**Kick-off: AC servo motor, 180 mm frame**

We build special-purpose machines and sell them through dealers. Our feed and indexing axes need an AC servo motor that dealers can stock as one standard unit. Plan on 3,000 a year.

**Rating**
- 7.5 kW: 48 N m continuous at 1500 rpm, 96 N m peak, from our 380 V three-phase drive.
- Smooth at creeping feed: cogging below 2% of rated torque.
- Full load all day in 40 °C air, shaft level, bolted to a 550 x 550 x 30 mm metal plate. The machine offers no cooling air, water or extra supply.

**Fits to existing machines**
- Flange 180 mm square, four 13.5 mm holes on a 200 mm circle for M12 bolts put in from behind, pilot 114.3 h7 x 3.2 mm.
- Shaft end 35 h6, tip 65 mm from the mounting face, 10 x 8 x 50 mm key, M8 centre thread.
- The drive's two cables need a YD32 four-pin receptacle (three phases, earth) and a YD28 fifteen-pin one (5 V, screen, six signal pairs).
- Position feedback: 2500 lines, index and three commutation tracks.

**Room and mass**
- At most 385 mm behind the mounting face and 170 mm above the shaft axis, caps included.
- At most 45 kg, so that two people can lift it.

**Loads**
- The shaft end must stand 120 N m in a machine jam.
- It carries 1500 N across at mid-key and 500 N along the axis, either way. Bearings should last 20,000 h under these at rated speed.

**Surroundings**
- IP65. The driven machine may be a gearbox that splashes oil at the shaft.

**Service**
- Dealers should be able to change the encoder and either receptacle with hand tools, leaving the rotor in place.

Processes and suppliers are open.

---

**What 48 N m asks of this frame**

The mounting bolts limit the stator's diameter. They sit 100 mm from the axis, and an M12 socket head needs 9 mm of radius. The body's corner recesses pass 10.9 mm from each bolt's centre. With a wall round it, that leaves a 165 mm stator.

Torque then comes from length. A 90 mm rotor with a 182.4 mm stack needs a shear stress of 48 / (2 x π x 0.045² x 0.1824) = 20.7 kPa in the gap, moderate for a motor without forced cooling.

- A 150 mm stack needs 25 kPa. That means about a quarter more copper loss from a shorter body.
- A stack that uses all 385 mm of room adds about 39 mm. At roughly 0.15 kg per mm of active length, that is 6 kg more for two people to lift.

A fan would allow the short stack, but it needs a supply and neither receptacle has a free pin.

**Twelve coils, one on each tooth**

A distributed winding spans a whole pole, 2π x 61 / 8 = 48 mm at mid-slot, and its coils cross each other at both ends. A coil round a single tooth spans about 21 mm. I take eight poles and twelve teeth, with 22 turns of 2.2 mm wire on each tooth and four coils in series per phase.

With an estimated 3.9 mWb a pole, a phase gives 4.44 x 100 Hz x 88 turns x 0.866 x 0.96 x 0.0039 = 127 V at 1500 rpm. That is 219 V between lines, well below 380 V. Torque per ampere is 3 x 127 / 157 = 2.4 N m, so rated torque takes 20 A and peak 40 A.

A phase has about 39 m of wire, or 0.18 ohm cold. Warm copper loss is 3 x 20² x 0.18 x 1.45 = 313 W. With iron, magnets and friction I estimate 500 W in all.

The price is hand work. The slot mouth is 3.2 mm, too narrow for a winding needle with this wire, so the coils are laid by hand. Separate teeth could be machine-wound, but they put joints in the yoke and in a bore that leaves the rotor only 0.7 mm.

**A rotor that does not cog**

Eight poles and twelve teeth cog every 360 / 24 = 15 degrees. The magnets therefore lie in three rows, each turned 5 degrees from the last, so their main cogging cancels.

Twenty-four N38SH magnets are glued between small ribs on the iron, under a 0.3 mm glass band. At 1500 rpm the 1.3 kg of magnets load the band to only about 4 MPa.

**Holding hot iron in an aluminium housing**

The housing is a 6063 extrusion, 256 mm long, with ribs along it. A cast one would need draft: 256 x tan 1.5° = 6.7 mm on each side, taken from the wall or the stator.

The stack is shrunk in 0.25 mm tight. At 150 °C the bore opens by 0.5 mm, so the housing drops over. With the housing at 110 °C and the iron at 125 °C, the fit loses 0.14 mm. At the worst tolerance 0.03 mm remains, which by my estimate presses with 0.8 MPa and, at a friction of 0.1, holds some 600 N m against the 120 N m of a jam. Two 8 mm pins back it up in an overload.

The pins need a notch in the sheets. It leaves about 4.9 mm of yoke at one place, where the iron saturates. That stays open: the phase voltages must balance, and the notch adds a cogging once a pole that the magnet rows don't cancel. If either shows too much, the notch must get shallower and the pins shorter.

**Carrying the shaft load**

The 1500 N acts 58.5 mm ahead of the front bearing's centre, and the bearings are 244 mm apart. The rear one therefore takes 1500 x 58.5 / 244 = 360 N and the front one 1860 N, plus about 50 N of rotor weight each.

- **Front:** a 6308, held in the flange by a steel plate and on the shaft by a circlip, so it takes thrust both ways. With thrust and spring preload its equivalent load is about 2.6 kN. At a 42 kN rating that gives some 47,000 h.
- **Rear:** a 6306 that slides in its seat against a wave spring. The warm housing outgrows the shaft by about 0.2 mm between the bearings, and two fixed bearings would fight over that.

Both have C3 clearance, metal shields and polyurea grease, because they run near 100 °C or above.

The shaft is 42CrMo4. In a 120 N m jam the keyed section sees about 15 MPa of torsion, or 45 MPa with the keyway's notch; quenched and tempered, it yields in shear above 300 MPa. The key presses on the hub with 6,860 N, about 52 MPa, and its C45 yields above 300 MPa. The 1500 N bends the circlip groove to 14 MPa, at most 70 MPa with its sharp notch, against a fatigue limit near 300 MPa. The circlip carries over 10 kN of thrust.

**The encoder at the hot end**

The bought encoder sits on a 9 mm, 1:10 taper behind the rear bearing and is rated to 120 °C, as I expect 105 °C there. A thin spring tether stops its body from turning but lets it follow the shaft.

The taper is on a pressed-in stub. This keeps the shaft at 342 mm, within the lathe's length. The stub slightly swells the rear journal, which the bearing's clearance has to absorb.

**Getting the leads out and keeping water out**

A power receptacle straight on the housing would put its solder cups 77 mm from the axis, right above end turns and wire tails that reach almost 74 mm. A 37 mm pedestal gives the leads room to bend. The encoder's receptacle sits on its own cover, away from the phase leads.

O-rings seal both housing joints and the cover. Gaskets under the pedestal and receptacles are squeezed from 1 to 0.8 mm by cast pads. A 38 x 58 x 7 lip seal runs on the shaft, open side outward against gearbox oil. All are FKM, since nitrile would not last at these temperatures.

**Making 3,000 a year**

- **Flange, rear shield, encoder cover:** A356 in gravity dies, with draft, then turned on bearing seats, spigots and joints.
- **Pedestal:** die-cast A380, used almost as cast.
- **Stator:** 360 insulated 0.5 mm sheets a motor, over a million a year, so a progressive die.
- **Rotor iron:** the same sheet, in 60 packets of six pressed over a knurl.
- **Shaft and stub:** turned and ground.
- **Bearing plate and tether:** laser-cut.

**Assembly and the dealer's bench**

The stator is wound, varnished and shrunk into the housing. The pedestal follows, and the leads are joined through the open rear. The rotor, with both bearings and the flange on it, goes in from the front on a fixture; its 72 mm rear bearing passes the 92 mm bore. Then come the rear shield, encoder, cover and lip seal. The encoder is set with direct current holding the rotor at electrical zero.

The encoder lead has a loop, so the cover comes off with the lead still connected.

**Against the brief**

- 48 N m at 1500 rpm, 7.5 kW: 20 A and 219 V back-voltage calculated; to be tested.
- 96 N m peak: 40 A calculated; to be tested.
- Cogging below 2%: to be tested.
- Full load in 40 °C air: to be tested. I estimate a 147 °C hot spot against 155 °C for class F. That is thin, and with no free pin there is no temperature sensor, so the drive's overload trip must be set to guard the winding. A hotter result needs a longer stack. The 110 °C housing also burns at a touch, so the label on top is to carry a hot-surface sign, 20 mm wide, and the manual is to have the machine keep hands off with an open guard that doesn't shut in its air. Whether the machines can have such a guard is still to be asked of their builders.
- Flange, shaft end, receptacles, 2500-line feedback: met. The recesses clear the M12 heads by only 1.9 mm, so the bolts take small 20 mm washers, not the usual 24 mm ones.
- Length: met, 346 of 385 mm.
- Height above the axis: met, 151 of 170 mm.
- Mass: met, under 40 kg where 45 kg is allowed.
- 120 N m jam: met at the shaft and key by calculation; the rotor iron's grip on its knurl to be tested.
- 1500 N across and 500 N along: met by calculation.
- Bearing life of 20,000 h: met for fatigue; grease life at this heat to be tested.
- IP65 and oil splash: to be tested.
- Service: met for the encoder's receptacle, though its fifteen contacts must be soldered. To be tested for the encoder: its hub has to come free of the taper, and the new one must be aligned. A 1:10 taper holds itself, so the encoder must be ordered with an M5 jacking thread in its hub, which the M4 screw passes. With that screw out, a short M4 grub screw goes into the stub to guard its thread, and an M5 screw pushes the hub off. Missed for the power receptacle: the rear shield has to come off, and the rotor then needs a fixture to hold it off the stator. Before release the phase leads must get enough slack in the pedestal for the receptacle to lift out and be soldered from above; the room for their loops has to be worked out, and a taller pedestal would eat into the 19 mm of height left.

The model still lacks the extra slack in the phase leads, the jacking thread in the encoder's hub and the sign on the label.

design.py (build123d, millimetres) builds the pieces and their assembly, and ends with product, the parts list, where each made piece names the folder of its shop programs. Its other words: bodies: what moves as one, the first standing still; joins: how the copies of a body hold; joints: a tree, each at 0 in the pose drawn; flexible: thin and springy; cables: drawn only; order: each copy with the way it comes from, and how far; show: about six seconds of the product at work; stands: false if it is held, hung or bolted down; mounted: what a wall, door or bench holds; in_place: wound, tied or threaded where it sits; yearly: how many are made in a year; spec: the ratings, loads, sizes and flows of such a product; drives: what moves each axis; tools: tool points with their payload; tolerances: datums, sizes and fits that matter, by piece. Part 1 of 2:

FILE: design.py
"""AC servo motor, 180 mm frame: 7.5 kW, 48 N m, 1500 rpm, eight poles, 2500-line encoder, no brake.

Pieces on the motor's axis are drawn with z pointing rearward and y up. A station is a distance behind the mounting face.
"""

from math import atan2, cos, degrees, hypot, radians, sin, tan

from build123d import *


# Frame
FRAME = 180
LENGTH = 346
AXIS_HEIGHT = FRAME / 2
TIE_LONG, TIE_SHORT = 80, 46  # the eight screws at each end of the housing
TIE_POINTS = [(i * a, j * b) for a, b in ((TIE_LONG, TIE_SHORT), (TIE_SHORT, TIE_LONG)) for i in (1, -1) for j in (1, -1)]
DOWEL_AT, DOWEL_D, DOWEL_L, DOWEL_SUNK, DOWEL_HOLE = (26, -84), 4, 10, 6, 4.3  # clocks flange and shield on the housing
DOWEL_SEAT, DOWEL_CLEAR = DOWEL_D - 0.02, DOWEL_L - DOWEL_SUNK + 1
REGISTER_D, REGISTER_DEPTH = 166, 7
SPIGOT_D, SPIGOT_H, SPIGOT_BORE = REGISTER_D - 0.07, 6.5, 156
RING_CORD, RING_GROOVE_D, RING_GROOVE_FROM, RING_GROOVE_W = 2, 162.9, 2, 2.7  # O-ring 160 x 2
LEAD_IN = 0.5

# Castings
STOCK = 1.2  # on faces that are turned
OUTER_DRAFT, INNER_DRAFT, BORE_DRAFT = 1.5, 3, 2
RIB_T, RIB_COUNT, ROOT_R = 6, 8, 1.5

# Front flange: 180 frame, pilot 114.3 h7, four holes on a 200 circle
FLANGE_T, CORNER_D, CORNER_BLEND = 18, 233, 8
PILOT_D, PILOT_H = 114.3, 3.2
BOLT_CIRCLE, BOLT_HOLE, BOLT_CHAMFER = 200, 13.5, 15
FLANGE_SCREW_HOLE, FLANGE_CBORE, FLANGE_CBORE_DEPTH = 9, 14, 9
POCKET_IN, POCKET_OUT, POCKET_DEPTH, POCKET_BRIDGE = 35.5, 44, 3, 11
FLANGE_WALL, FRONT_HUB_D, FRONT_SHOULDER_D = 18, 100, 80
SEAL_D, SEAL_W, SEAL_SUNK, SEAL_STOP_D = 58, 7, 1, 54  # lip seal 38 x 58 x 7
SEAL_FROM = SEAL_SUNK - PILOT_H
SEAL_TO = SEAL_FROM + SEAL_W
GARTER_D, GARTER_WIRE, GARTER_AT = 45, 1.8, 1.4
FRONT_RELIEF = 6.5  # floor in front of the bearing

# Bearings: bore, outside, width, inner ring's shoulder, outer ring's shoulder, balls
FRONT_BEARING = (40, 90, 23, 56, 76, 15)  # 6308, fixed
REAR_BEARING = (30, 72, 19, 44, 60, 12)  # 6306, floating
FRONT_BEARING_AT, REAR_BEARING_AT = 10, 256
FRONT_BEARING_TO, REAR_BEARING_TO = FRONT_BEARING_AT + FRONT_BEARING[2], REAR_BEARING_AT + REAR_BEARING[2]
FRONT_SEAT_D, REAR_SEAT_D = FRONT_BEARING[1] + 0.01, REAR_BEARING[1] + 0.03
PLATE_D, PLATE_BORE, PLATE_T, PLATE_CIRCLE, PLATE_HOLE, PLATE_BOSS = 116, 80, 3.04, 102, 5.5, 11
PLATE_SCREW_L, PLATE_THREAD, PLATE_DRILLED = 20, 19, 22
PLATE_RELIEF = 7  # plain bore ahead of each thread, so the plate's screws stretch over two diameters and keep their preload
FRONT_HUB_TO = FRONT_BEARING_TO - 0.15  # the bearing stands proud, so the plate clamps it at every tolerance
CLIP_T, CLIP_GROOVE_D, CLIP_GROOVE_W = 1.75, 37.5, 1.85  # DIN 471 for a 40 shaft
WAVE_D, WAVE_BORE, WAVE_T, WAVE_ROOM, WAVE_PRELOAD, WAVES = 71, 62, 0.76, 3, 0.2, 4

# Housing
HOUSING_W, HOUSING_L = 179, 256
HOUSING_TO = FLANGE_T + HOUSING_L
RECESS, RECESS_BEVEL = 58, 10  # the corner recesses that clear the mounting bolts
GROOVE_W, GROOVE_PITCH, RIB_R = 4, 6.5, 0.8
TOP_BAND, TOP_GROOVES = 61, (7, 3.5, 2.5, 2.5)  # depths, from the band outward; the underside is the same
SIDE_BAND, SIDE_GROOVES = 22, (2, 3.5, 5, 5, 3.5, 2.5, 2.5)
RECESS_GROOVE_FROM, RECESS_GROOVES = 68, (2.5, 2, 2)
EXTRUDED_BORE = 163.5  # what is left of it stops the stator
LEAD_HOLE_D, LEAD_HOLE_AT = 20, 256
FRONT_TIE_THREAD, FRONT_TIE_DRILLED, REAR_TIE_THREAD, REAR_TIE_DRILLED = 24, 28, 17, 21
LABEL_W, LABEL_L, LABEL_T, LABEL_R, LABEL_AT = 32, 41, 0.2, 2, 143
TOP = AXIS_HEIGHT + HOUSING_W / 2

# Stator: twelve teeth, one coil on each
SHEET, SHEETS = 0.5, 360  # electrical steel, insulated on both sides
STACK, STACK_AT = 182.4, 62
STACK_TO = STACK_AT + STACK
SHEET_PITCH = STACK / SHEETS  # a sheet with its insulating coats
STATOR_D, STATOR_BORE, TEETH, TOOTH_W = 165, 92, 12, 13.5
STATOR_SEAT_D = STATOR_D - 0.25  # shrunk on at 150 C, so that it still grips at full load
# Two pins under the label secure the stator in an overload. The laminations at each have their notch turned to the top.
PIN_D, PIN_L, PIN_SUNK, NOTCH_W, NOTCH_DEPTH, NOTCH_SHEETS, PIN_SHEETS = 8, 10, 0.1, 8.2, 3.3, 18, (141, 177)
PIN_SEAT, PIN_STATIONS = PIN_D - 0.03, [STACK_AT + k * SHEET_PITCH for k in PIN_SHEETS]
SLOT_MOUTH, SLOT_LIP, SLOT_TOP, SLOT_FLOOR, SLOT_R = 3.2, 47.6, 49.6, 73.4, 1
TOOTH_ANGLE = 360 / TEETH
FIRST_TOOTH = 66.5  # brings the three phase tails under the lead hole
LINER_T, WEDGE_T, WEDGE_TIP, SLOT_PLAY = 0.5, 1, 72, 0.05
INSULATOR_D, INSULATOR_BORE, INSULATOR_T = 160, 93, 2.5
GUARD_AT, GUARD_T, GUARD_W, GUARD_H, SADDLE_H = 47.7, 1.8, 15, 12, 7
WIRE_D, WIRE_PITCH, LAYER_TURNS, COIL_OUTER = 2.2, 2.55, (8, 8, 6), 72
START_TAIL, END_TAIL, CROSSOVER = 4.5, 16, 0.55  # outer layers stand off by this share of their extra width

# Rotor: eight poles in three rows
POLES, ROWS, ROW_SKEW = 8, 3, 5
PACKET_SHEETS = 6
PACKET, PACKETS = PACKET_SHEETS * SHEET_PITCH, SHEETS // PACKET_SHEETS
ROTOR_IRON_D, MAGNET_D, MAGNET_L, MAGNET_EDGE, MAGNET_SPAN = 80, 90, 60, 1.8, 41.5
ROW, ROW_PACKETS = STACK / ROWS, PACKETS // ROWS
SPACER_W, SPACER_H, SPACER_R = 2, 1, 0.3  # ribs between the magnets
BAND_T = 0.3
BALANCE_D, BALANCE_T, BALANCE_CIRCLE, BALANCE_HOLE, BALANCE_HOLES = 80, 6, 66, 5, 12

# Shaft: end 35 h6 with a DIN 6885 A key and a tapped centre
SHAFT_D, SHAFT_OUT, SHAFT_CHAMFER = 35, 65, 1
COLLAR_D, COLLAR_FROM, JOURNAL_FROM = 38, -4.5, 5
SHOULDER_D, ROTOR_SEAT_D, REAR_SHOULDER_D = 50, 45, 38
ROTOR_BORE = ROTOR_SEAT_D - 0.06  # pressed over a straight knurl
FRONT_JOURNAL_D, REAR_JOURNAL_D = FRONT_BEARING[0] + 0.01, REAR_BEARING[0] + 0.01  # k5 as ground; the pressed-in stub swells the rear one
ROTOR_SEAT_FROM, ROTOR_SEAT_TO = STACK_AT - BALANCE_T, 251
SHAFT_TO = 277
CENTRE_D, END_THREAD, END_DRILLED = 11, 20, 25
KEY_W, KEY_H, KEY_L, KEY_SEAT, KEY_FROM_TIP, KEY_HOLE_AT, KEY_CHAMFER, KEY_COUNTERSINK = 10, 8, 50, 5, 3, 9, 0.4, 3.6
KEY_AT = KEY_FROM_TIP + KEY_L / 2 - SHAFT_OUT
KEY_FLOOR, KEYWAY_W = SHAFT_D / 2 - KEY_SEAT, KEY_W - 0.04  # P9
STUB_D, STUB_IN, STUB_SOCKET = 10, 18, 21  # the tail is a pressed-in stub, as the lathe takes no longer shaft
STUB_COLLAR_D, STUB_COLLAR_L = 18, 13
TAPER_D, TAPER_L, TAPER, STUB_THREAD, STUB_DRILLED = 9, 12, 1 / 10, 11, 14  # encoder taper 9 mm, 1:10

# Rear shield
SHIELD_T, SHIELD_WALL, SHIELD_RIB_H, REAR_HUB_D, SHIELD_HOLE = 12, 7, 2, 86, 22
SHIELD_TO = HOUSING_TO + SHIELD_T
SHIELD_SCREW_HOLE, SHIELD_CBORE, SHIELD_CBORE_DEPTH = 6.6, 11, 6.5
COVER_REGISTER_D, COVER_RING_BORE, COVER_RING_H = 100, 90, 5.5
COVER_SPIGOT_D = COVER_REGISTER_D - 0.1
COVER_CORD, COVER_GROOVE_D, COVER_GROOVE_FROM, COVER_GROOVE_W = 1.5, 97.7, 1.8, 2.1  # O-ring 96 x 1.5
COVER_SCREWS, COVER_SCREW_HOLE, COVER_THREAD, COVER_DRILLED, COVER_BOSS = 92, 4.5, 8.5, 11, 10

# Encoder and its cover
COVER_L = LENGTH - SHIELD_TO
FOOT_W, FOOT_T, FOOT_R, CUP_D, CUP_WALL, CUP_R = 112, 5, 10, 108, 5, 7
PAD_W, PAD_HEIGHT = 40, 84
ENCODER_D, ENCODER_L, ENCODER_HUB_D, ENCODER_HUB_L, ENCODER_SCREWS = 48, 33, 15, 20, 34
TETHER_T, TETHER_STEP, TETHER_D, TETHER_BORE, TETHER_WING, TETHER_R = 0.3, 6, 44, 22, 12, 1.2
TETHER_KNEE, TETHER_SCREWS, TETHER_TIP, TETHER_HOLE, TETHER_THREAD, TETHER_DRILLED = 33, 78, 43.5, 3.4, 7, 9
ENCODER_AT = SHIELD_TO + TETHER_STEP
PLUG_W, PLUG_T, PLUG_L, PLUG_AT, PLUG_HEIGHT, SOCKET_DEPTH = 16, 6, 10, 14, 28.5, 5

# Connectors: flange, thickness, screw spacing, screw hole, shell, shell height, body behind the flange
POWER_RECEPTACLE = (40, 3.5, 31, 3.4, 35, 17.5, 30)  # YD32, four contacts
SIGNAL_RECEPTACLE = (38, 3, 29, 3.4, 32, 21.5, 27)  # YD28, fifteen contacts
POWER_AT, SIGNAL_AT = 249, 317
POWER_PINS = [(0, -7.5), (-7.5, 0), (0, 7.5), (7.5, 0)]  # earth, U, V, W
BODY_DEPTH, CUP_L = 7, 6
PEDESTAL_FOOT, PEDESTAL_TOP, PEDESTAL_H, PEDESTAL_R, PEDESTAL_EDGE = 49, 45, 37, 3, 2.5
PEDESTAL_WALL, PEDESTAL_ROOF, PEDESTAL_BOSS, PEDESTAL_CORE = 3, 4, 10.5, 7.5
GASKET_T, GASKET_FITTED, GASKET_PLAY = 1, 0.8, 0.4
STOP_D, FOOT_STOP_D = 6, 10  # bare pads round the screws, which set the gaskets' squeeze and earth the shells
GASKET_HOLE = STOP_D + 0.2
CAP_H, CAP_WALL, CAP_ROOF, CAP_LIP, CAP_TAB_W, CAP_TAB_L, CAP_GRIP = 15, 1.8, 2, 0.7, 8, 4, 0.6
PEDESTAL_SCREW_L = 50  # through receptacle and pedestal into the housing
EARTH_AT, LUG_TURN, LUG_T, LUG_L, BARREL_D, BARREL_L = (16, POWER_AT), 217, 1, 15, 5, 6.5  # behind the stack
GROMMET_BORE, GROMMET_HEAD, GROMMET_LIP, GROMMET_RIM, GROMMET_PANEL = 16, 23, 22, 1.2, 7.8
PEDESTAL_Z = TOP + GASKET_FITTED
POWER_Z = PEDESTAL_Z + PEDESTAL_H + GASKET_FITTED
SIGNAL_Z = AXIS_HEIGHT + PAD_HEIGHT + GASKET_FITTED

UP = (Align.CENTER, Align.CENTER, Align.MIN)
DOWN = (Align.CENTER, Align.CENTER, Align.MAX)
DRILL_POINT, JIG_POINT = 140, 118


def slope(angle):
    return tan(radians(angle))


def polar(radius, angle):
    return radius * cos(radians(angle)), radius * sin(radians(angle))


def square(spacing):
    return [(i * spacing / 2, j * spacing / 2) for i in (1, -1) for j in (1, -1)]


def section(*corners, plane=Plane.XZ):
    """A closed outline through (x, y) or (x, y, radius); on the XZ plane these are radius and station of a turned piece."""
    with BuildSketch() as outline:
        Polygon(*[corner[:2] for corner in corners], align=None)
        for radius in sorted({corner[2] for corner in corners if len(corner) == 3}):
            places = [corner[:2] for corner in corners if corner[2:] == (radius,)]
            fillet([vertex for vertex in outline.vertices() if any(hypot(vertex.X - x, vertex.Y - y) < 0.001 for x, y in places)], radius)
    return plane * outline.sketch


def drilled(d, depth, point=DRILL_POINT):
    """A blind hole that runs down from z = 0 and ends in the drill's point."""
    with BuildPart() as hole:
        revolve(section((0, 0), (d / 2, 0), (d / 2, -depth), (0, -depth - d / 2 / slope(point / 2))), Axis.Z)
    return hole.part


def tapped(d, pitch, thread, depth, point=DRILL_POINT):
    """A blind tapped hole that runs down from z = 0."""
    with BuildPart() as hole:
        add(drilled(d - pitch, depth, point))
        Cylinder(d / 2, thread, align=DOWN)
    return hole.part


def facing_front(station):
    """The plane of a face that looks toward the shaft's end, for holes that run rearward."""
    return Plane(origin=(0, 0, station), x_dir=(-1, 0, 0), z_dir=(0, 0, -1))


def rib_pockets(inner, outer, bosses, boss_d):
    """The pockets between the radial ribs of an end shield."""
    with BuildSketch() as pockets:
        Circle(outer)
        Circle(inner, mode=Mode.SUBTRACT)
        with PolarLocations(0, RIB_COUNT // 2, angular_range=180):
            Rectangle(FRAME, RIB_T, mode=Mode.SUBTRACT)
        with Locations(*bosses):
            Circle(boss_d / 2, mode=Mode.SUBTRACT)
        fillet(pockets.vertices(), 3)
    return pockets.sketch


def cored(outline, depth):
    """Drafted pockets with rounded floors, sunk behind the plane of their outline."""
    with BuildPart() as pockets:
        extrude(outline, amount=abs(depth), dir=(0, 0, depth))
        mouth = Plane(origin=outline.center(), z_dir=(0, 0, depth))
        walls = pockets.faces().filter_by(lambda face: abs(face.normal_at().Z) < 0.5)
        add([pocket.draft([wall for wall in walls if wall in pocket.faces()], mouth, INNER_DRAFT) for pocket in pockets.solids()], mode=Mode.REPLACE)
        fillet(pockets.edges().group_by(Axis.Z)[-1 if depth > 0 else 0], min(ROOT_R, abs(depth) / 4))
    return pockets.part


def spigot_cut(way):
    """What the lathe takes off a joint face at z = 0 and off its spigot, which points along way."""
    r, groove = SPIGOT_D / 2, RING_GROOVE_D / 2
    corners = [(FRAME, 0), (r, 0), (r, RING_GROOVE_FROM), (groove, RING_GROOVE_FROM), (groove, RING_GROOVE_FROM + RING_GROOVE_W),
               (r, RING_GROOVE_FROM + RING_GROOVE_W), (r, SPIGOT_H - LEAD_IN), (r - LEAD_IN - 1, SPIGOT_H + 1), (FRAME, SPIGOT_H + 1)]
    return section(*[(x, way * z) for x, z in corners])


BOLT_POINTS = [polar(BOLT_CIRCLE / 2, 45 + 90 * k) for k in range(4)]
PLATE_POINTS = [polar(PLATE_CIRCLE / 2, 45 + 90 * k) for k in range(4)]


def flange_casting():
    """The flange as it leaves the die, which parts at its back."""
    back, spigot_end, hub_end = FLANGE_T + STOCK, FLANGE_T + SPIGOT_H, FRONT_HUB_TO + STOCK
    pilot, seal, stop, seat, spigot = PILOT_D / 2 + STOCK, SEAL_D / 2 - STOCK, SEAL_STOP_D / 2 - STOCK, FRONT_SEAT_D / 2 - STOCK, SPIGOT_D / 2 + STOCK
    lean = slope(BORE_DRAFT)
    with BuildPart() as casting:
        with BuildSketch(Plane.XY.offset(back)) as outline:
            Rectangle(FRAME, FRAME)
            Circle(CORNER_D / 2, mode=Mode.INTERSECT)
            fillet(outline.vertices(), CORNER_BLEND)
        extrude(amount=back + STOCK, dir=(0, 0, -1), taper=OUTER_DRAFT)
        # pilot and spigot
        revolve(section((0, -PILOT_H), (pilot - PILOT_H * lean, -PILOT_H), (pilot, -STOCK, ROOT_R), (pilot + 2, -STOCK), (spigot + 2, FLANGE_WALL), (spigot + 2, back),
                        (spigot, back, ROOT_R), (spigot - SPIGOT_H * lean, spigot_end), (0, spigot_end)), Axis.Z)
        # bearing hub with four bosses for the plate's screws
        with BuildSketch(Plane.XY.offset(spigot_end)) as hub:
            Circle(FRONT_HUB_D / 2)
            with Locations(*PLATE_POINTS):
                Circle(PLATE_BOSS / 2)
            fillet(hub.vertices().filter_by(lambda v: abs(v.Y) > 1 and Vector(v.X, v.Y).length < FRONT_HUB_D / 2 + 0.1), 3)
        extrude(amount=hub_end - spigot_end, taper=BORE_DRAFT)
        ribs = rib_pockets(FRONT_HUB_D / 2 + 0.5, SPIGOT_BORE / 2, PLATE_POINTS, PLATE_BOSS + 1)
        add(cored(Pos(0, 0, spigot_end) * ribs, FLANGE_WALL - spigot_end), mode=Mode.SUBTRACT)
        # cored bearing seat and seal bore
        revolve(section((0, hub_end), (seat, hub_end), (seat - FRONT_BEARING[2] * lean, FRONT_BEARING_AT + STOCK, ROOT_R),
                        (FRONT_SHOULDER_D / 2, FRONT_BEARING_AT + STOCK), (FRONT_SHOULDER_D / 2 - 0.4, FRONT_RELIEF, ROOT_R), (stop, FRONT_RELIEF), (stop - 0.2, SEAL_TO - STOCK),
                        (seal - SEAL_W * lean, SEAL_TO - STOCK, ROOT_R), (seal, -PILOT_H), (0, -PILOT_H)), Axis.Z, mode=Mode.SUBTRACT)
        # three arc pockets in the pilot
        with BuildSketch() as arcs:
            Circle(POCKET_OUT)
            Circle(POCKET_IN, mode=Mode.SUBTRACT)
            with PolarLocations(POCKET_IN, 3, start_angle=30):
                Rectangle(POCKET_IN, POCKET_BRIDGE, mode=Mode.SUBTRACT)
            fillet(arcs.vertices(), 1.2)
        add(cored(Pos(0, 0, -PILOT_H) * arcs.sketch, POCKET_DEPTH), mode=Mode.SUBTRACT)
        # cored bolt holes
        with Locations(*[(x, y, -STOCK) for x, y in BOLT_POINTS]):
            Cone(BOLT_HOLE / 2 - STOCK, BOLT_HOLE / 2 - STOCK - back * lean, back + STOCK, align=UP, mode=Mode.SUBTRACT)
    return casting.part


def make_front_flange():
    pilot, seal, seat = PILOT_D / 2, SEAL_D / 2, FRONT_SEAT_D / 2
    with BuildPart() as flange:
        add(flange_casting())
        # mounting face and pilot
        revolve(section((FRAME, 0), (pilot, 0), (pilot, LEAD_IN - PILOT_H), (pilot - LEAD_IN - 1, -PILOT_H - 1), (FRAME, -PILOT_H - 1)), Axis.Z, mode=Mode.SUBTRACT)
        # joint face, spigot and ring groove
        revolve(Pos(0, 0, FLANGE_T) * spigot_cut(1), Axis.Z, mode=Mode.SUBTRACT)
        # seal bore, its stop, and the bearing seat
        revolve(section((0, -PILOT_H), (seal + 1, -PILOT_H), (seal, 1 - PILOT_H), (seal, SEAL_TO), (SEAL_STOP_D / 2, SEAL_TO), (SEAL_STOP_D / 2, FRONT_BEARING_AT),
                        (seat, FRONT_BEARING_AT), (seat, FRONT_HUB_TO - LEAD_IN), (seat + LEAD_IN, FRONT_HUB_TO), (PLATE_D / 2 + 2, FRONT_HUB_TO),
                        (PLATE_D / 2 + 2, FRONT_HUB_TO + STOCK), (0, FRONT_HUB_TO + STOCK)), Axis.Z, mode=Mode.SUBTRACT)
        with Locations(facing_front(0)):
            with Locations(*BOLT_POINTS):
                CounterSinkHole(BOLT_HOLE / 2, BOLT_CHAMFER / 2, FLANGE_T + 1, 90)
            with Locations(*TIE_POINTS):
                CounterBoreHole(FLANGE_SCREW_HOLE / 2, FLANGE_CBORE / 2, FLANGE_CBORE_DEPTH, FLANGE_T + 1)
        with Locations(*[(x, y, FRONT_HUB_TO) for x, y in PLATE_POINTS]):
            add(drilled(PLATE_HOLE, PLATE_RELIEF), mode=Mode.SUBTRACT)
            add(tapped(5, 0.8, PLATE_THREAD, PLATE_DRILLED), mode=Mode.SUBTRACT)
        with Locations((*DOWEL_AT, FLANGE_T)):
            add(drilled(DOWEL_HOLE, DOWEL_CLEAR), mode=Mode.SUBTRACT)
    return flange.part


def body_corners():
    """One quarter of the body's outline, from the side round the corner recess to the top."""
    edge, bevel = HOUSING_W / 2, RECESS + RECESS_BEVEL
    return [(edge, RECESS), (bevel, RECESS), (RECESS, bevel), (RECESS, edge)]


def grooves(start, depths, face):
    """Corners of a row of grooves, as (along the face, height of the face)."""
    corners = []
    for k, depth in enumerate(depths):
        at = start + k * GROOVE_PITCH
        corners += [(at, face, RIB_R), (at, face - depth), (at + GROOVE_W, face - depth), (at + GROOVE_W, face, RIB_R)]
    return corners


def swapped(corners):
    return [(y, x, *radius) for x, y, *radius in corners]


def all_round(quarter):
    half = quarter + [(-x, y, *radius) for x, y, *radius in reversed(quarter)]
    return half + [(-x, -y, *radius) for x, y, *radius in half]


def housing_outline():
    """The extrusion's outline, with the crests of its ribs rounded."""
    edge = HOUSING_W / 2
    recess_wall, top = grooves(RECESS_GROOVE_FROM, RECESS_GROOVES, RECESS), grooves(TOP_BAND / 2, TOP_GROOVES, edge)
    side = swapped(grooves(SIDE_BAND / 2, SIDE_GROOVES, edge))
    return section(*all_round(side + [(edge, RECESS, RIB_R)] + recess_wall[::-1] + swapped(recess_wall) + [(RECESS, edge, RIB_R)] + top[::-1]), plane=Plane.XY)


PEDESTAL_SCREWS = [(x, POWER_AT + y) for x, y in square(POWER_RECEPTACLE[2])]


def make_housing():
    register, seat, stop = REGISTER_D / 2, STATOR_SEAT_D / 2, STACK_AT - FLANGE_T
    step = register - EXTRUDED_BORE / 2
    with BuildPart() as housing:
        extrude(housing_outline(), amount=HOUSING_L, dir=(0, 0, 1))
        Cylinder(EXTRUDED_BORE / 2, HOUSING_L, align=UP, mode=Mode.SUBTRACT)
        # front register; stator seat and rear register
        revolve(section((0, 0), (register + LEAD_IN, 0), (register, 2 * LEAD_IN), (register, REGISTER_DEPTH), (register - step, REGISTER_DEPTH + step),
                        (0, REGISTER_DEPTH + step)), Axis.Z, mode=Mode.SUBTRACT)
        revolve(section((0, stop), (seat, stop), (seat, HOUSING_L - REGISTER_DEPTH - 1), (register, HOUSING_L - REGISTER_DEPTH), (register, HOUSING_L - 2 * LEAD_IN),
                        (register + LEAD_IN, HOUSING_L), (0, HOUSING_L)), Axis.Z, mode=Mode.SUBTRACT)
        with Locations(facing_front(0)):
            with Locations(*TIE_POINTS):
                add(tapped(8, 1.25, FRONT_TIE_THREAD, FRONT_TIE_DRILLED, JIG_POINT), mode=Mode.SUBTRACT)
            with Locations((-DOWEL_AT[0], DOWEL_AT[1])):
                add(drilled(DOWEL_SEAT, DOWEL_SUNK + 1, JIG_POINT), mode=Mode.SUBTRACT)
        with Locations((0, 0, HOUSING_L)):
            with Locations(*TIE_POINTS):
                add(tapped(6, 1, REAR_TIE_THREAD, REAR_TIE_DRILLED, JIG_POINT), mode=Mode.SUBTRACT)
            with Locations(DOWEL_AT):
                add(drilled(DOWEL_SEAT, DOWEL_SUNK + 1, JIG_POINT), mode=Mode.SUBTRACT)
        # in the top: lead hole, four pedestal screws, earth screw, stator pins
        with Locations(Plane(origin=(0, HOUSING_W / 2, -FLANGE_T), x_dir=(-1, 0, 0), z_dir=(0, 1, 0))):
            with Locations((0, LEAD_HOLE_AT)):
                Hole(LEAD_HOLE_D / 2, 12)
            with Locations(*PEDESTAL_SCREWS):
                Hole(1.5, 12)
            with Locations(EARTH_AT):
                Hole(2, 12)
            with Locations(*[(0, station) for station in PIN_STATIONS]):
                Hole(PIN_SEAT / 2, 12)
    return housing.part


REAR_HUB_END = REAR_BEARING_AT - HOUSING_TO
REAR_SEAT_FLOOR = REAR_BEARING_TO + WAVE_ROOM - HOUSING_TO
TETHER_POINTS = [(-TETHER_SCREWS / 2, 0), (TETHER_SCREWS / 2, 0)]


def shield_casting():
    """The rear shield as it leaves the die, which parts at its joint face."""
    back, floor, ring_end = SHIELD_T + STOCK, SHIELD_T - SHIELD_WALL, SHIELD_T + COVER_RING_H
    seat, hub, rim, spigot, hole = REAR_SEAT_D / 2 - STOCK, REAR_HUB_D / 2, SPIGOT_BORE / 2, SPIGOT_D / 2 + STOCK, SHIELD_HOLE / 2 - STOCK
    ring_out, ring_in, relief = COVER_SPIGOT_D / 2 + STOCK, COVER_RING_BORE / 2 - STOCK, REAR_BEARING[4] / 2
    with BuildPart() as casting:
        with BuildSketch(Plane.XY.offset(-STOCK)) as outline:
            Polygon(*all_round(body_corners()), align=None)
            fillet(outline.vertices(), 1.5)
        extrude(amount=back + STOCK, taper=OUTER_DRAFT)
        # spigot and bearing hub in front, the cover's register behind
        revolve(section((0, 0), (spigot + 2, 0), (spigot + 2, -STOCK), (spigot, -STOCK, ROOT_R), (spigot - 0.2, -SPIGOT_H), (rim + 0.6, -SPIGOT_H), (rim + 0.3, -SHIELD_RIB_H),
                        (hub + 0.6, -SHIELD_RIB_H), (hub, REAR_HUB_END), (0, REAR_HUB_END)), Axis.Z)
        revolve(section((ring_in - 2, SHIELD_T), (ring_out + 2, SHIELD_T), (ring_out + 2, back), (ring_out, back, ROOT_R), (ring_out - 0.2, ring_end), (ring_in + 0.2, ring_end),
                        (ring_in, back, ROOT_R), (ring_in - 2, back)), Axis.Z)
        ribs = rib_pockets(hub + 1, rim, square(COVER_SCREWS), COVER_BOSS)
        add(cored(Pos(0, 0, -SHIELD_RIB_H) * ribs, floor + SHIELD_RIB_H), mode=Mode.SUBTRACT)
        revolve(section((0, REAR_HUB_END), (seat, REAR_HUB_END), (seat - 0.8, REAR_SEAT_FLOOR - STOCK, ROOT_R), (relief, REAR_SEAT_FLOOR - STOCK), (relief - 0.2, floor, ROOT_R),
                        (hole - 0.3, floor), (hole, back), (0, back)), Axis.Z, mode=Mode.SUBTRACT)
    return casting.part


def make_rear_shield():
    seat, ring, groove, end = REAR_SEAT_D / 2, COVER_SPIGOT_D / 2, COVER_GROOVE_D / 2, SHIELD_T + COVER_RING_H
    groove_from = SHIELD_T + COVER_GROOVE_FROM
    with BuildPart() as shield:
        add(shield_casting())
        revolve(spigot_cut(-1), Axis.Z, mode=Mode.SUBTRACT)
        # bearing seat, shaft hole and encoder face
        revolve(section((0, REAR_HUB_END), (seat + LEAD_IN, REAR_HUB_END), (seat, REAR_HUB_END + LEAD_IN), (seat, REAR_SEAT_FLOOR), (SHIELD_HOLE / 2, REAR_SEAT_FLOOR),
                        (SHIELD_HOLE / 2, SHIELD_T), (COVER_RING_BORE / 2, SHIELD_T), (COVER_RING_BORE / 2, end), (0, end)), Axis.Z, mode=Mode.SUBTRACT)
        # rear face, the cover's register and its ring groove
        revolve(section((FRAME, SHIELD_T), (ring, SHIELD_T), (ring, groove_from), (groove, groove_from), (groove, groove_from + COVER_GROOVE_W), (ring, groove_from + COVER_GROOVE_W),
                        (ring, end - LEAD_IN), (ring - LEAD_IN, end), (FRAME, end)), Axis.Z, mode=Mode.SUBTRACT)
        with Locations((0, 0, SHIELD_T)):
            with Locations(*TIE_POINTS):
                CounterBoreHole(SHIELD_SCREW_HOLE / 2, SHIELD_CBORE / 2, SHIELD_CBORE_DEPTH, SHIELD_T + 1)
            with Locations(*square(COVER_SCREWS)):
                add(tapped(4, 0.7, COVER_THREAD, COVER_DRILLED), mode=Mode.SUBTRACT)
            with Locations(*TETHER_POINTS):
                add(tapped(3, 0.5, TETHER_THREAD, TETHER_DRILLED), mode=Mode.SUBTRACT)
        with Locations(facing_front(0)), Locations((-DOWEL_AT[0], DOWEL_AT[1])):
            add(drilled(DOWEL_HOLE, DOWEL_CLEAR), mode=Mode.SUBTRACT)
    return shield.part


PAD_AT = SIGNAL_AT - SHIELD_TO
PAD_PLANE = Plane(origin=(0, PAD_HEIGHT, PAD_AT), x_dir=(-1, 0, 0), z_dir=(0, 1, 0))
PAD_HOLE = SIGNAL_RECEPTACLE[6] + 2
PAD_THREAD, PAD_DRILLED = 8.5, 10.5
COVER_BORED = COVER_RING_H + 0.5


def cup_room():
    inner = COVER_REGISTER_D / 2 - STOCK
    with BuildPart() as room:
        revolve(section((0, -STOCK), (inner, -STOCK), (inner - COVER_L * slope(OUTER_DRAFT), COVER_L - CUP_WALL, CUP_R - CUP_WALL), (0, COVER_L - CUP_WALL)), Axis.Z)
    return room.part


def cover_casting():
    """The encoder cover as it leaves the die, which parts behind the foot; a slide forms the receptacle's hole."""
    outer, lean = CUP_D / 2, slope(OUTER_DRAFT)
    pad_from, pad_to, half = PAD_AT - PAD_W / 2, PAD_AT + PAD_W / 2, PAD_W / 2 + 0.5
    with BuildPart() as casting:
        # the block that carries the receptacle
        extrude(section((FOOT_W / 4, FOOT_T), (FOOT_W / 2, FOOT_T), (PAD_HEIGHT, pad_from), (PAD_HEIGHT, pad_to), (FOOT_W / 4, pad_to), plane=Plane.YZ), amount=PAD_W, both=True)
        extrude(section((-half, 0), (half, 0), (half - pad_to * slope(1), pad_to, 2), (pad_to * slope(1) - half, pad_to, 2)), amount=FRAME, both=True, mode=Mode.INTERSECT)
        # cup and foot
        revolve(section((0, FOOT_T), (outer, FOOT_T), (outer - COVER_L * lean, COVER_L, CUP_R), (0, COVER_L)), Axis.Z)
        fillet(casting.edges(Select.NEW).filter_by(lambda edge: edge.center().Z > pad_from), ROOT_R)
        with BuildSketch(Plane.XY.offset(FOOT_T)):
            RectangleRounded(FOOT_W, FOOT_W, FOOT_R)
        extrude(amount=FOOT_T + STOCK, dir=(0, 0, -1), taper=BORE_DRAFT)
        with Locations((0, 0, FOOT_T)):
            Cone(outer + ROOT_R, outer - ROOT_R, 2 * ROOT_R, align=UP)
        add(cup_room(), mode=Mode.SUBTRACT)
        with Locations(PAD_PLANE):
            Cone(PAD_HOLE / 2 - PAD_HEIGHT / 2 * slope(BORE_DRAFT), PAD_HOLE / 2, PAD_HEIGHT / 2, align=DOWN, mode=Mode.SUBTRACT)
            with Locations(*square(SIGNAL_RECEPTACLE[2])):
                Cylinder(STOP_D / 2, GASKET_FITTED, align=UP)
    return casting.part


def make_encoder_cover():
    register = COVER_REGISTER_D / 2
    with BuildPart() as cover:
        add(cover_casting())
        revolve(section((0, -STOCK), (FRAME, -STOCK), (FRAME, 0), (register + LEAD_IN, 0), (register, 2 * LEAD_IN), (register, COVER_BORED), (0, COVER_BORED)), Axis.Z, mode=Mode.SUBTRACT)
        with Locations(*[(x, y, FOOT_T) for x, y in square(COVER_SCREWS)]):
            Hole(COVER_SCREW_HOLE / 2, FOOT_T + 1)
        with Locations(PAD_PLANE.offset(GASKET_FITTED)), Locations(*square(SIGNAL_RECEPTACLE[2])):
            add(tapped(3, 0.5, PAD_THREAD, PAD_DRILLED), mode=Mode.SUBTRACT)
    return cover.part


PEDESTAL_HOLE = POWER_RECEPTACLE[6] + 0.5


def cross_window(width, boss, corner):
    """A square less the pedestal's four screw bosses."""
    arm, inner = width / 2, (POWER_RECEPTACLE[2] - boss) / 2
    return all_round([(arm, inner, corner), (inner, inner, boss / 2), (inner, arm, corner)])


def pedestal_casting():
    inside = PEDESTAL_H - PEDESTAL_ROOF
    mouth, narrowing = PEDESTAL_FOOT - 2 * PEDESTAL_WALL, (PEDESTAL_FOOT - PEDESTAL_TOP) * inside / PEDESTAL_H
    with BuildPart() as room:
        loft([section(*cross_window(mouth, PEDESTAL_BOSS, ROOT_R), plane=Plane.XY),
              section(*cross_window(mouth - narrowing, PEDESTAL_BOSS + 2 * inside * slope(OUTER_DRAFT), ROOT_R), plane=Plane.XY.offset(inside))], ruled=True)
        fillet(room.edges().group_by(Axis.Z)[-1], 1)
    with BuildPart() as casting:
        with BuildSketch():
            RectangleRounded(PEDESTAL_FOOT, PEDESTAL_FOOT, PEDESTAL_R)
        with BuildSketch(Plane.XY.offset(PEDESTAL_H)):
            RectangleRounded(PEDESTAL_TOP, PEDESTAL_TOP, PEDESTAL_R)
        loft()
        fillet(casting.edges().group_by(Axis.Z)[-1], PEDESTAL_EDGE)
        add(room.part, mode=Mode.SUBTRACT)
        with Locations((0, 0, inside)):
            Cone(PEDESTAL_HOLE / 2, PEDESTAL_HOLE / 2 + 0.3, PEDESTAL_ROOF, align=UP, mode=Mode.SUBTRACT)
        with Locations(*square(POWER_RECEPTACLE[2])):
            Cylinder(FOOT_STOP_D / 2, GASKET_FITTED, align=DOWN)
            with Locations((0, 0, PEDESTAL_H)):
                Cylinder(STOP_D / 2, GASKET_FITTED, align=UP)
            with Locations((0, 0, inside)):
                Cone(PEDESTAL_CORE / 2, PEDESTAL_CORE / 2 - inside * slope(BORE_DRAFT), inside + GASKET_FITTED, align=DOWN, mode=Mode.SUBTRACT)
    return casting.part


def make_pedestal():
    with BuildPart() as pedestal:
        add(pedestal_casting())
        with Locations(*[(x, y, PEDESTAL_H + GASKET_FITTED) for x, y in square(POWER_RECEPTACLE[2])]):
            Hole(POWER_RECEPTACLE[3] / 2, PEDESTAL_ROOF + 2)
    return pedestal.part


def shaft_steps():
    """Diameter and end station of each step of the shaft, from the tip rearward."""
    return [(SHAFT_D, COLLAR_FROM), (COLLAR_D, JOURNAL_FROM), (FRONT_JOURNAL_D, FRONT_BEARING_TO), (SHOULDER_D, ROTOR_SEAT_FROM),
            (ROTOR_SEAT_D, ROTOR_SEAT_TO), (REAR_SHOULDER_D, REAR_BEARING_AT), (REAR_JOURNAL_D, SHAFT_TO)]


def make_shaft():
    starts = [-SHAFT_OUT] + [to for d, to in shaft_steps()]
    with BuildPart() as shaft:
        for (d, to), start in zip(shaft_steps(), starts):
            with Locations((0, 0, start)):
                Cylinder(d / 2, to - start, align=UP)
        outer_edges = [group.sort_by(SortBy.RADIUS)[-1] for group in shaft.edges().filter_by(GeomType.CIRCLE).group_by(Axis.Z)]
        chamfer(outer_edges[1:], LEAD_IN)
        chamfer(shaft.edges().sort_by(Axis.Z)[0], SHAFT_CHAMFER)
        revolve(section((CLIP_GROOVE_D / 2, FRONT_BEARING_AT), (SHOULDER_D, FRONT_BEARING_AT), (SHOULDER_D, FRONT_BEARING_AT - CLIP_GROOVE_W),
                        (CLIP_GROOVE_D / 2, FRONT_BEARING_AT - CLIP_GROOVE_W)), Axis.Z, mode=Mode.SUBTRACT)
        with BuildSketch(Plane(origin=(0, KEY_FLOOR, KEY_AT), x_dir=(0, 0, 1), z_dir=(0, 1, 0))):
            SlotOverall(KEY_L, KEYWAY_W)
        extrude(amount=KEY_H, mode=Mode.SUBTRACT)
        with Locations(facing_front(-SHAFT_OUT)):
            add(tapped(8, 1.25, END_THREAD, END_DRILLED), mode=Mode.SUBTRACT)
            Cone(0, CENTRE_D / 2, CENTRE_D / 2 / slope(30), align=DOWN, mode=Mode.SUBTRACT)
        with Locations((0, 0, SHAFT_TO)):
            add(drilled(STUB_D - 0.2, STUB_SOCKET), mode=Mode.SUBTRACT)
            Cylinder(STUB_D / 2, STUB_SOCKET - 1, align=DOWN, mode=Mode.SUBTRACT)
            Cone(0, STUB_D / 2 + LEAD_IN, (STUB_D / 2 + LEAD_IN) / slope(30), align=DOWN, mode=Mode.SUBTRACT)
    return shaft.part


STUB_PRESS_D = STUB_D + 0.03
TAPER_FROM = ENCODER_AT - SHAFT_TO
TAPER_TIP_D = TAPER_D - TAPER * TAPER_L


def make_encoder_stub():
    spigot, collar = STUB_PRESS_D / 2, STUB_COLLAR_D / 2
    with BuildPart() as stub:
        revolve(section((0, -STUB_IN), (spigot - LEAD_IN, -STUB_IN), (spigot, 2 * LEAD_IN - STUB_IN), (spigot, 0), (collar, 0), (collar, STUB_COLLAR_L - LEAD_IN),
                        (collar - LEAD_IN, STUB_COLLAR_L), (TAPER_D / 2, STUB_COLLAR_L), (TAPER_D / 2, TAPER_FROM), (TAPER_TIP_D / 2, TAPER_FROM + TAPER_L),
                        (0, TAPER_FROM + TAPER_L)), Axis.Z)
        with Locations((0, 0, TAPER_FROM + TAPER_L)):
            add(tapped(4, 0.7, STUB_THREAD, STUB_DRILLED), mode=Mode.SUBTRACT)
    return stub.part


def make_key():
    with BuildPart() as key:
        with BuildSketch():
            SlotOverall(KEY_L, KEY_W)
        extrude(amount=KEY_H)
        chamfer(key.edges().group_by(Axis.Z)[-1] + key.edges().group_by(Axis.Z)[0], KEY_CHAMFER)
        with Locations((KEY_HOLE_AT - KEY_L / 2, 0, KEY_H)):  # M3 jacking thread
            CounterSinkHole(1.5, KEY_COUNTERSINK / 2, KEY_H + 1, 90)
    return key.part


def slot_half_width(radius, inset=0):
    """Half the width of a slot between two parallel-sided teeth."""
    return (radius * sin(radians(TOOTH_ANGLE / 2)) - TOOTH_W / 2 - inset) / cos(radians(TOOTH_ANGLE / 2))


def slot_corners():
    """One slot, lying along x and open to the bore."""
    half = [(STATOR_BORE / 2 - 2, SLOT_MOUTH / 2), (SLOT_LIP, SLOT_MOUTH / 2), (SLOT_TOP, slot_half_width(SLOT_TOP)), (SLOT_FLOOR, slot_half_width(SLOT_FLOOR), SLOT_R)]
    return [(x, -y, *radius) for x, y, *radius in half] + half[::-1]


def slotted_ring(outside, bore):
    slot = section(*slot_corners(), plane=Plane.XY)
    with BuildSketch() as ring:
        Circle(outside / 2)
        Circle(bore / 2, mode=Mode.SUBTRACT)
        with PolarLocations(0, TEETH, start_angle=TOOTH_ANGLE / 2):
            add(slot, mode=Mode.SUBTRACT)
    return ring.sketch


NOTCH_ANGLE = 90 - FIRST_TOOTH


def notch_corners():
    return [(STATOR_D / 2 + x, side * NOTCH_W / 2, *radius) for side, x, *radius in ((1, 1), (1, -NOTCH_DEPTH, 0.5), (-1, -NOTCH_DEPTH, 0.5), (-1, 1))]


def make_stator_lamination():
    notch = section(*notch_corners(), plane=Plane.XY).rotate(Axis.Z, NOTCH_ANGLE)
    with BuildPart() as lamination:
        extrude(slotted_ring(STATOR_D, STATOR_BORE), amount=SHEET)
        extrude(notch, amount=SHEET, dir=(0, 0, 1), mode=Mode.SUBTRACT)
    return lamination.part


def make_end_insulator():
    with BuildPart() as insulator:
        extrude(slotted_ring(INSULATOR_D, INSULATOR_BORE), amount=INSULATOR_T)
        # on each tooth a guard toward the bore, and a saddle for the end turns
        with BuildSketch(Plane.XY.offset(INSULATOR_T)):
            with PolarLocations(GUARD_AT, TEETH):
                RectangleRounded(GUARD_T, GUARD_W, 0.5)
        extrude(amount=GUARD_H, taper=1)
        with BuildSketch(Plane.XY.offset(INSULATOR_T)):
            with PolarLocations((GUARD_AT + SLOT_FLOOR) / 2, TEETH):
                RectangleRounded(SLOT_FLOOR - GUARD_AT, GUARD_T, 0.5)
        extrude(amount=SADDLE_H, taper=1)
    return insulator.part


LINER_FROM = SLOT_TOP + SLOT_PLAY
LINED = STACK + 2 * INSULATOR_T


def liner_face(inset):
    """Half of one face of the liner, from its lip to the slot's floor."""
    floor = SLOT_FLOOR - inset
    return [(LINER_FROM, slot_half_width(LINER_FROM, inset)), (floor, slot_half_width(floor, inset), SLOT_R - inset)]


def liner_section():
    half = liner_face(SLOT_PLAY + LINER_T)[::-1] + liner_face(SLOT_PLAY)
    return section(*half, *[(x, -y, *radius) for x, y, *radius in half[::-1]], plane=Plane.XY)


def make_slot_liner():
    with BuildPart() as liner:
        extrude(liner_section(), amount=LINED, dir=(0, 0, 1))
    return liner.part


def wedge_section():
    """A T: its head shuts the slot between the liner's lips, its stem parts the two phases."""
    lip, top, back, inset = SLOT_LIP + SLOT_PLAY, SLOT_TOP - 0.2, SLOT_TOP + WEDGE_T, LINER_T + 2 * SLOT_PLAY
    half = [(lip, SLOT_MOUTH / 2), (top, slot_half_width(top, inset)), (back, slot_half_width(back, inset)), (SLOT_LIP + WEDGE_T, WEDGE_T / 2), (WEDGE_TIP, WEDGE_T / 2)]
    return section(*[(x, -y) for x, y in half], *half[::-1], plane=Plane.XY)


def make_slot_wedge():
    with BuildPart() as wedge:
        extrude(wedge_section(), amount=LINED, dir=(0, 0, 1))
    return wedge.part


def coil_turns():
    """Where each turn lies on a tooth along x: its distance from the motor's axis and from the tooth's middle. The start tail comes first."""
    first = TOOTH_W / 2 + SLOT_PLAY + LINER_T + WIRE_D / 2
    turns = [(COIL_OUTER, first)]
    for layer, count in enumerate(LAYER_TURNS):
        levels = range(count, 0, -1) if layer % 2 else range(1, count + 1)
        turns += [(COIL_OUTER - level * WIRE_PITCH, first + layer * WIRE_PITCH) for level in levels]
    return turns


def coil_legs():
    """The wire's straight runs, in the order wound; half circles join them, and the turns cross over at the front."""
    turns = coil_turns()
    rear, legs = STACK + INSULATOR_T, []
    for k, ((x0, y0), (x1, y1)) in enumerate(zip(turns, turns[1:])):
        front = -INSULATOR_T - CROSSOVER * (y0 + y1 - 2 * turns[0][1])
        legs.append((Vector(x0, -y0, STACK + START_TAIL if k == 0 else rear), Vector(x0, -y0, front)))
        legs.append((Vector(x1, y1, front), Vector(x1, y1, STACK + END_TAIL if k == len(turns) - 2 else rear)))
    return legs


def make_coil():
    legs = coil_legs()
    with BuildPart() as coil:
        with BuildLine() as wire:
            for (start, end), following in zip(legs, legs[1:] + [None]):
                Line(start, end)
                if following:
                    TangentArc(end, following[0], tangent=end - start)
        with BuildSketch(Plane(origin=legs[0][0])):
            Circle(WIRE_D / 2)
        sweep(path=wire.wire())
    return coil.part


def make_rotor_lamination():
    with BuildPart() as lamination:
        with BuildSketch():
            Circle(ROTOR_IRON_D / 2)
            with PolarLocations(ROTOR_IRON_D / 2, POLES, start_angle=180 / POLES):
                RectangleRounded(2 * SPACER_H, SPACER_W, SPACER_R)
            Circle(ROTOR_BORE / 2, mode=Mode.SUBTRACT)
        extrude(amount=PACKET)
    return lamination.part


def make_magnet():
    seat, half = ROTOR_IRON_D / 2 + 0.03, MAGNET_SPAN / 2
    with BuildPart() as magnet:
        with BuildSketch():
            with BuildLine():
                ThreePointArc(polar(seat, -half), (seat, 0), polar(seat, half))
                ThreePointArc(polar(seat + MAGNET_EDGE, -half), (MAGNET_D / 2, 0), polar(seat + MAGNET_EDGE, half))
                for angle in (-half, half):
                    Line(polar(seat, angle), polar(seat + MAGNET_EDGE, angle))
            make_face()
        extrude(amount=MAGNET_L, dir=(0, 0, 1))
    return magnet.part


def make_rotor_band():
    with BuildPart() as band:
        Cylinder(MAGNET_D / 2 + BAND_T, STACK, align=UP)
        Cylinder(MAGNET_D / 2, STACK, align=UP, mode=Mode.SUBTRACT)
    return band.part


def make_balance_ring():
    with BuildPart() as ring:
        Cylinder(BALANCE_D / 2, BALANCE_T, align=UP)
        Hole(ROTOR_BORE / 2)
        chamfer(ring.edges().filter_by(GeomType.CIRCLE), LEAD_IN)
        with PolarLocations(BALANCE_CIRCLE / 2, BALANCE_HOLES):  # for balancing putty
            Hole(BALANCE_HOLE / 2)
    return ring.part


def make_bearing_plate():
    with BuildPart() as plate:
        with BuildSketch():
            Circle(PLATE_D / 2)
            Circle(PLATE_BORE / 2, mode=Mode.SUBTRACT)
            with Locations(*PLATE_POINTS):
                Circle(PLATE_HOLE / 2, mode=Mode.SUBTRACT)
        extrude(amount=PLATE_T)
    return plate.part


ENCODER_POINTS = [(0, -ENCODER_SCREWS / 2), (0, ENCODER_SCREWS / 2)]

def tether_outline(tip, screws):
    """A ring with two wings, drawn with the wings' ends and their screw holes at the given reach."""
    with BuildSketch() as outline:
        Circle(TETHER_D / 2)
        RectangleRounded(2 * tip, TETHER_WING, 2)
        Circle(TETHER_BORE / 2, mode=Mode.SUBTRACT)
        with Locations(*ENCODER_POINTS, (-screws, 0), (screws, 0)):
            Circle(TETHER_HOLE / 2, mode=Mode.SUBTRACT)
    return outline.sketch


def make_tether():
    t, r, knee, high = TETHER_T, TETHER_R, TETHER_KNEE, TETHER_STEP
    half = [(knee - t, high - t, r), (knee - t, 0, r + t), (TETHER_TIP, 0), (TETHER_TIP, t), (knee, t, r), (knee, high, r + t)]
    with BuildPart() as tether:
        extrude(section(*half, *[(-x, *rest) for x, *rest in half[::-1]]), amount=TETHER_D, both=True)
        extrude(tether_outline(TETHER_TIP, TETHER_SCREWS / 2), amount=high, mode=Mode.INTERSECT)
    return tether.part


WINDOW_R = FOOT_STOP_D / 2 + 0.3
WINDOW_W = POWER_RECEPTACLE[2] + 2 * WINDOW_R


def make_pedestal_gasket():
    with BuildPart() as gasket:
        with BuildSketch():
            RectangleRounded(PEDESTAL_FOOT, PEDESTAL_FOOT, PEDESTAL_R)
            RectangleRounded(WINDOW_W, WINDOW_W, WINDOW_R, mode=Mode.SUBTRACT)
        extrude(amount=GASKET_T)
    return gasket.part


def receptacle_gasket(flange, thickness, spacing, hole, shell, height, body):
    with BuildPart() as gasket:
        with BuildSketch():
            RectangleRounded(flange, flange, (flange - spacing) / 2)
            Circle((body + GASKET_PLAY) / 2, mode=Mode.SUBTRACT)
            with Locations(*square(spacing)):
                Circle(GASKET_HOLE / 2, mode=Mode.SUBTRACT)
        extrude(amount=GASKET_T)
    return gasket.part


def make_power_gasket():
    return receptacle_gasket(*POWER_RECEPTACLE)


def make_signal_gasket():
    return receptacle_gasket(*SIGNAL_RECEPTACLE)


def dust_cap(shell):
    """A push-on cap with a lip and a pull tab; z = 0 lies on the receptacle's rim."""
    bore, outside, skirt = (shell - CAP_GRIP) / 2, shell / 2 + CAP_WALL, CAP_ROOF - CAP_H
    with BuildPart() as cap:
        with BuildSketch():
            Circle(outside + CAP_LIP)
            with Locations((0, -outside)):
                RectangleRounded(CAP_TAB_W, 2 * CAP_TAB_L, 1)
        extrude(amount=CAP_ROOF)
        revolve(section((bore - 1, 1), (bore - 1, 0), (bore, 0, 0.5), (bore + 0.2, skirt + 1), (bore + 0.7, skirt), (outside - 0.25, skirt), (outside, 0, 0.5),
                        (outside + CAP_LIP, 0), (outside + CAP_LIP, 1)), Axis.Z)
        with Locations((0, 0, CAP_ROOF)):
            Cone(bore - 1.5, bore, 0.4, align=DOWN, mode=Mode.SUBTRACT)
    return cap.part


def make_power_cap():
    return dust_cap(POWER_RECEPTACLE[4])


def make_signal_cap():
    return dust_cap(SIGNAL_RECEPTACLE[4])


def make_label():
    with BuildPart() as label:
        with BuildSketch():
            RectangleRounded(LABEL_W, LABEL_L, LABEL_R)
        extrude(amount=LABEL_T)
    return label.part


# Bought parts


def inner_ring(bore, outside, width, inner_shoulder, outer_shoulder, ball):
    with BuildPart() as ring:
        revolve(section((bore / 2, 0, 1), (inner_shoulder / 2, 0), (inner_shoulder / 2, width), (bore / 2, width, 1)), Axis.Z)
        with Locations((0, 0, width / 2)):
            Torus((bore + outside) / 4, ball / 2 + 0.03, mode=Mode.SUBTRACT)
    return ring.part


def outer_ring(bore, outside, width, inner_shoulder, outer_shoulder, ball):
    """The outer ring with its two sunken shields and the track of its balls."""
    lip, rim = inner_shoulder / 2 + 0.05, outer_shoulder / 2
    with BuildPart() as ring:
        revolve(section((lip, 0.8), (rim, 0.8), (rim, 0), (outside / 2, 0, 1), (outside / 2, width, 1), (rim, width), (rim, width - 0.8), (lip, width - 0.8)), Axis.Z)
        with Locations((0, 0, width / 2)):
            Torus((bore + outside) / 4, ball / 2)
    return ring.part


def make_front_bearing_inner_ring():
    return inner_ring(*FRONT_BEARING)


def make_front_bearing_outer_ring():
    return outer_ring(*FRONT_BEARING)


def make_rear_bearing_inner_ring():
    return inner_ring(*REAR_BEARING)


def make_rear_bearing_outer_ring():
    return outer_ring(*REAR_BEARING)


def make_circlip():
    with BuildPart() as clip:
        with BuildSketch():
            with Locations((0, -0.9)):
                Circle(CLIP_GROOVE_D / 2 + 3.5)
            with Locations((0, CLIP_GROOVE_D / 2 + 2)):
                RectangleRounded(13, 7.5, 2)
                Rectangle(2.5, 10, mode=Mode.SUBTRACT)
                with Locations((-3.8, 0.8), (3.8, 0.8)):
                    Circle(1.25, mode=Mode.SUBTRACT)
            Circle(CLIP_GROOVE_D / 2, mode=Mode.SUBTRACT)
        extrude(amount=CLIP_T)
    return clip.part


def make_wave_spring():
    mean, rise, points = (WAVE_D + WAVE_BORE) / 4, (WAVE_ROOM + WAVE_PRELOAD - WAVE_T) / 2, 8 * WAVES
    with BuildPart() as spring:
        for k in range(points + 1):
            angle = 358 * k / points
            centre = (*polar(mean, angle), WAVE_T / 2 + rise * (1 - cos(radians(360 * WAVES * k / points))))
            with BuildSketch(Plane(origin=centre, x_dir=(*polar(1, angle), 0), z_dir=(*polar(1, angle + 90), 0))):
                Rectangle((WAVE_D - WAVE_BORE) / 2, WAVE_T)
        loft()
    return spring.part


def make_shaft_seal():
    """Its open side, with the garter spring, faces the driven machine."""
    shaft, case, seat = COLLAR_D / 2, SEAL_D / 2, (GARTER_D - GARTER_WIRE) / 2
    with BuildPart() as seal:
        revolve(section((case - 0.4, 0), (case, 0.8), (case, SEAL_W), (shaft + 2, SEAL_W), (shaft + 2, 4), (shaft, GARTER_AT), (shaft + 0.8, 0.3), (seat, 0.3),
                        (seat, SEAL_W - 2, 0.8), (case - 2, SEAL_W - 2, 0.8), (case - 2, 0)), Axis.Z)
    return seal.part


def make_garter_spring():
    with BuildPart() as spring:
        Torus(GARTER_D / 2, GARTER_WIRE / 2)
    return spring.part


def o_ring(groove_d, cord):
    with BuildPart() as ring:
        Torus((groove_d + cord) / 2, cord / 2)
    return ring.part


def make_housing_o_ring():
    return o_ring(RING_GROOVE_D, RING_CORD)


def make_cover_o_ring():
    return o_ring(COVER_GROOVE_D, COVER_CORD)


SOCKET_PLANE = Plane(origin=(SOCKET_DEPTH, PLUG_HEIGHT, PLUG_AT), x_dir=(0, 0, 1), z_dir=(1, 0, 0))


def plug_outline(play):
    with BuildSketch() as outline:
        Rectangle(PLUG_W + play, PLUG_T + play)
        with Locations((PLUG_W / 4, PLUG_T / 2)):  # polarising key
            Rectangle(2 + play, 1.6 + play)
    return outline.sketch


def make_encoder_body():
    outside, hub = ENCODER_D / 2, ENCODER_HUB_D / 2 + 0.05
    with BuildPart() as body:
        revolve(section((hub, 0), (outside - 1, 0), (outside - 1, 3), (outside, 3), (outside, ENCODER_L, 2), (5, ENCODER_L), (5, ENCODER_HUB_L + 0.5), (hub, ENCODER_HUB_L + 0.5)), Axis.Z)
        with Locations(SOCKET_PLANE):
            Box(PLUG_W + 3, PLUG_T + 6, 2 * SOCKET_DEPTH, align=DOWN)
        extrude(SOCKET_PLANE * plug_outline(-0.04), amount=-SOCKET_DEPTH, mode=Mode.SUBTRACT)
        with Locations(*ENCODER_POINTS):
            Cylinder(1.5, 5.5, align=UP, mode=Mode.SUBTRACT)
    return body.part


def make_encoder_hub():
    room = TAPER_L + 1
    with BuildPart() as hub:
        revolve(section((TAPER_D / 2, 0), (ENCODER_HUB_D / 2, 0), (ENCODER_HUB_D / 2, ENCODER_HUB_L), (2.2, ENCODER_HUB_L), (2.2, room), ((TAPER_D - TAPER * room) / 2, room)), Axis.Z)
    return hub.part


def make_encoder_plug():
    with BuildPart() as plug:
        extrude(plug_outline(0), amount=PLUG_L)
    return plug.part


def receptacle(flange, thickness, spacing, hole, shell, height, body, pins, pin_d):
    """A square-flange receptacle: threaded shell with a key, pins in front, solder cups behind; z = 0 under the flange."""
    rim, insert = thickness + height, thickness + 4
    with BuildPart() as part:
        with BuildSketch():
            RectangleRounded(flange, flange, (flange - spacing) / 2)
            with Locations(*square(spacing)):
                Circle(hole / 2, mode=Mode.SUBTRACT)
        extrude(amount=thickness)
        revolve(section((0, -BODY_DEPTH), (body / 2 - LEAD_IN, -BODY_DEPTH), (body / 2, LEAD_IN - BODY_DEPTH), (body / 2, thickness), (shell / 2 - 1, thickness),
                        (shell / 2 - 1, insert), (shell / 2, insert + 1), (shell / 2, rim - LEAD_IN), (shell / 2 - LEAD_IN, rim), (body / 2, rim), (body / 2, insert), (0, insert)), Axis.Z)
        with Locations((0, -body / 2, insert)):
            Box(2.5, 3, rim - insert - 2, align=UP)
        with Locations(*[(x, y, insert) for x, y in pins]):
            Cylinder(pin_d / 2, rim - insert - 3, align=UP)
        with Locations(*[(x, y, -BODY_DEPTH) for x, y in pins]):
            Cylinder(pin_d * 0.7, CUP_L, align=DOWN)
    return part.part


def make_power_receptacle():
    return receptacle(*POWER_RECEPTACLE, POWER_PINS, 3.6)


def make_signal_receptacle():
    return receptacle(*SIGNAL_RECEPTACLE, [(0, 0), *[polar(4.5, 90 * k) for k in range(4)], *[polar(9, 36 * k) for k in range(10)]], 1.5)


def make_earth_lug():
    with BuildPart() as lug:
        with BuildSketch():
            Circle(4.3)
            Rectangle(LUG_L, BARREL_D - 1, align=(Align.MIN, Align.CENTER))
            Circle(2.15, mode=Mode.SUBTRACT)
        extrude(amount=LUG_T)
        with BuildSketch(Plane.YZ.offset(LUG_L)), Locations((0, BARREL_D / 2 + 0.2)):
            Circle(BARREL_D / 2)
        extrude(amount=-BARREL_L)
    return lug.part


def make_lead_grommet():
    """z = 0 lies under its head."""
    bore, neck, head, lip, below = GROMMET_BORE / 2, LEAD_HOLE_D / 2, GROMMET_HEAD / 2, GROMMET_LIP / 2, -GROMMET_PANEL - GROMMET_RIM
    with BuildPart() as grommet:
        revolve(section((bore, GROMMET_RIM, 1), (head, GROMMET_RIM, 0.8), (head, 0), (neck, 0), (neck, -GROMMET_PANEL), (lip, -GROMMET_PANEL), (neck, below), (bore, below, 1)), Axis.Z)
    return grommet.part


def make_earth_washer():
    with BuildPart() as washer:
        Cylinder(4.5, 0.5, align=UP)
        Hole(2.15)
    return washer.part


def pin(d, length):
    """ISO 2338."""
    with BuildPart() as part:
        Cylinder(d / 2, length, align=UP)
        chamfer(part.edges().filter_by(GeomType.CIRCLE), d / 10)
    return part.part


def make_dowel():
    return pin(DOWEL_D, DOWEL_L)


def make_stator_pin():
    return pin(PIN_D, PIN_L)


def cap_screw(d, length, head, key):
    """ISO 4762."""
    with BuildPart() as screw:
        revolve(section((0, -length), (d / 2 - d / 10, -length), (d / 2, d / 10 - length), (d / 2, 0), (head / 2, 0), (head / 2, d - d / 10), (head / 2 - d / 10, d), (0, d)), Axis.Z)
        with BuildSketch(Plane.XY.offset(d)):
            RegularPolygon(key / 2, 6, major_radius=False)
        extrude(amount=-0.55 * d, mode=Mode.SUBTRACT)
    return screw.part
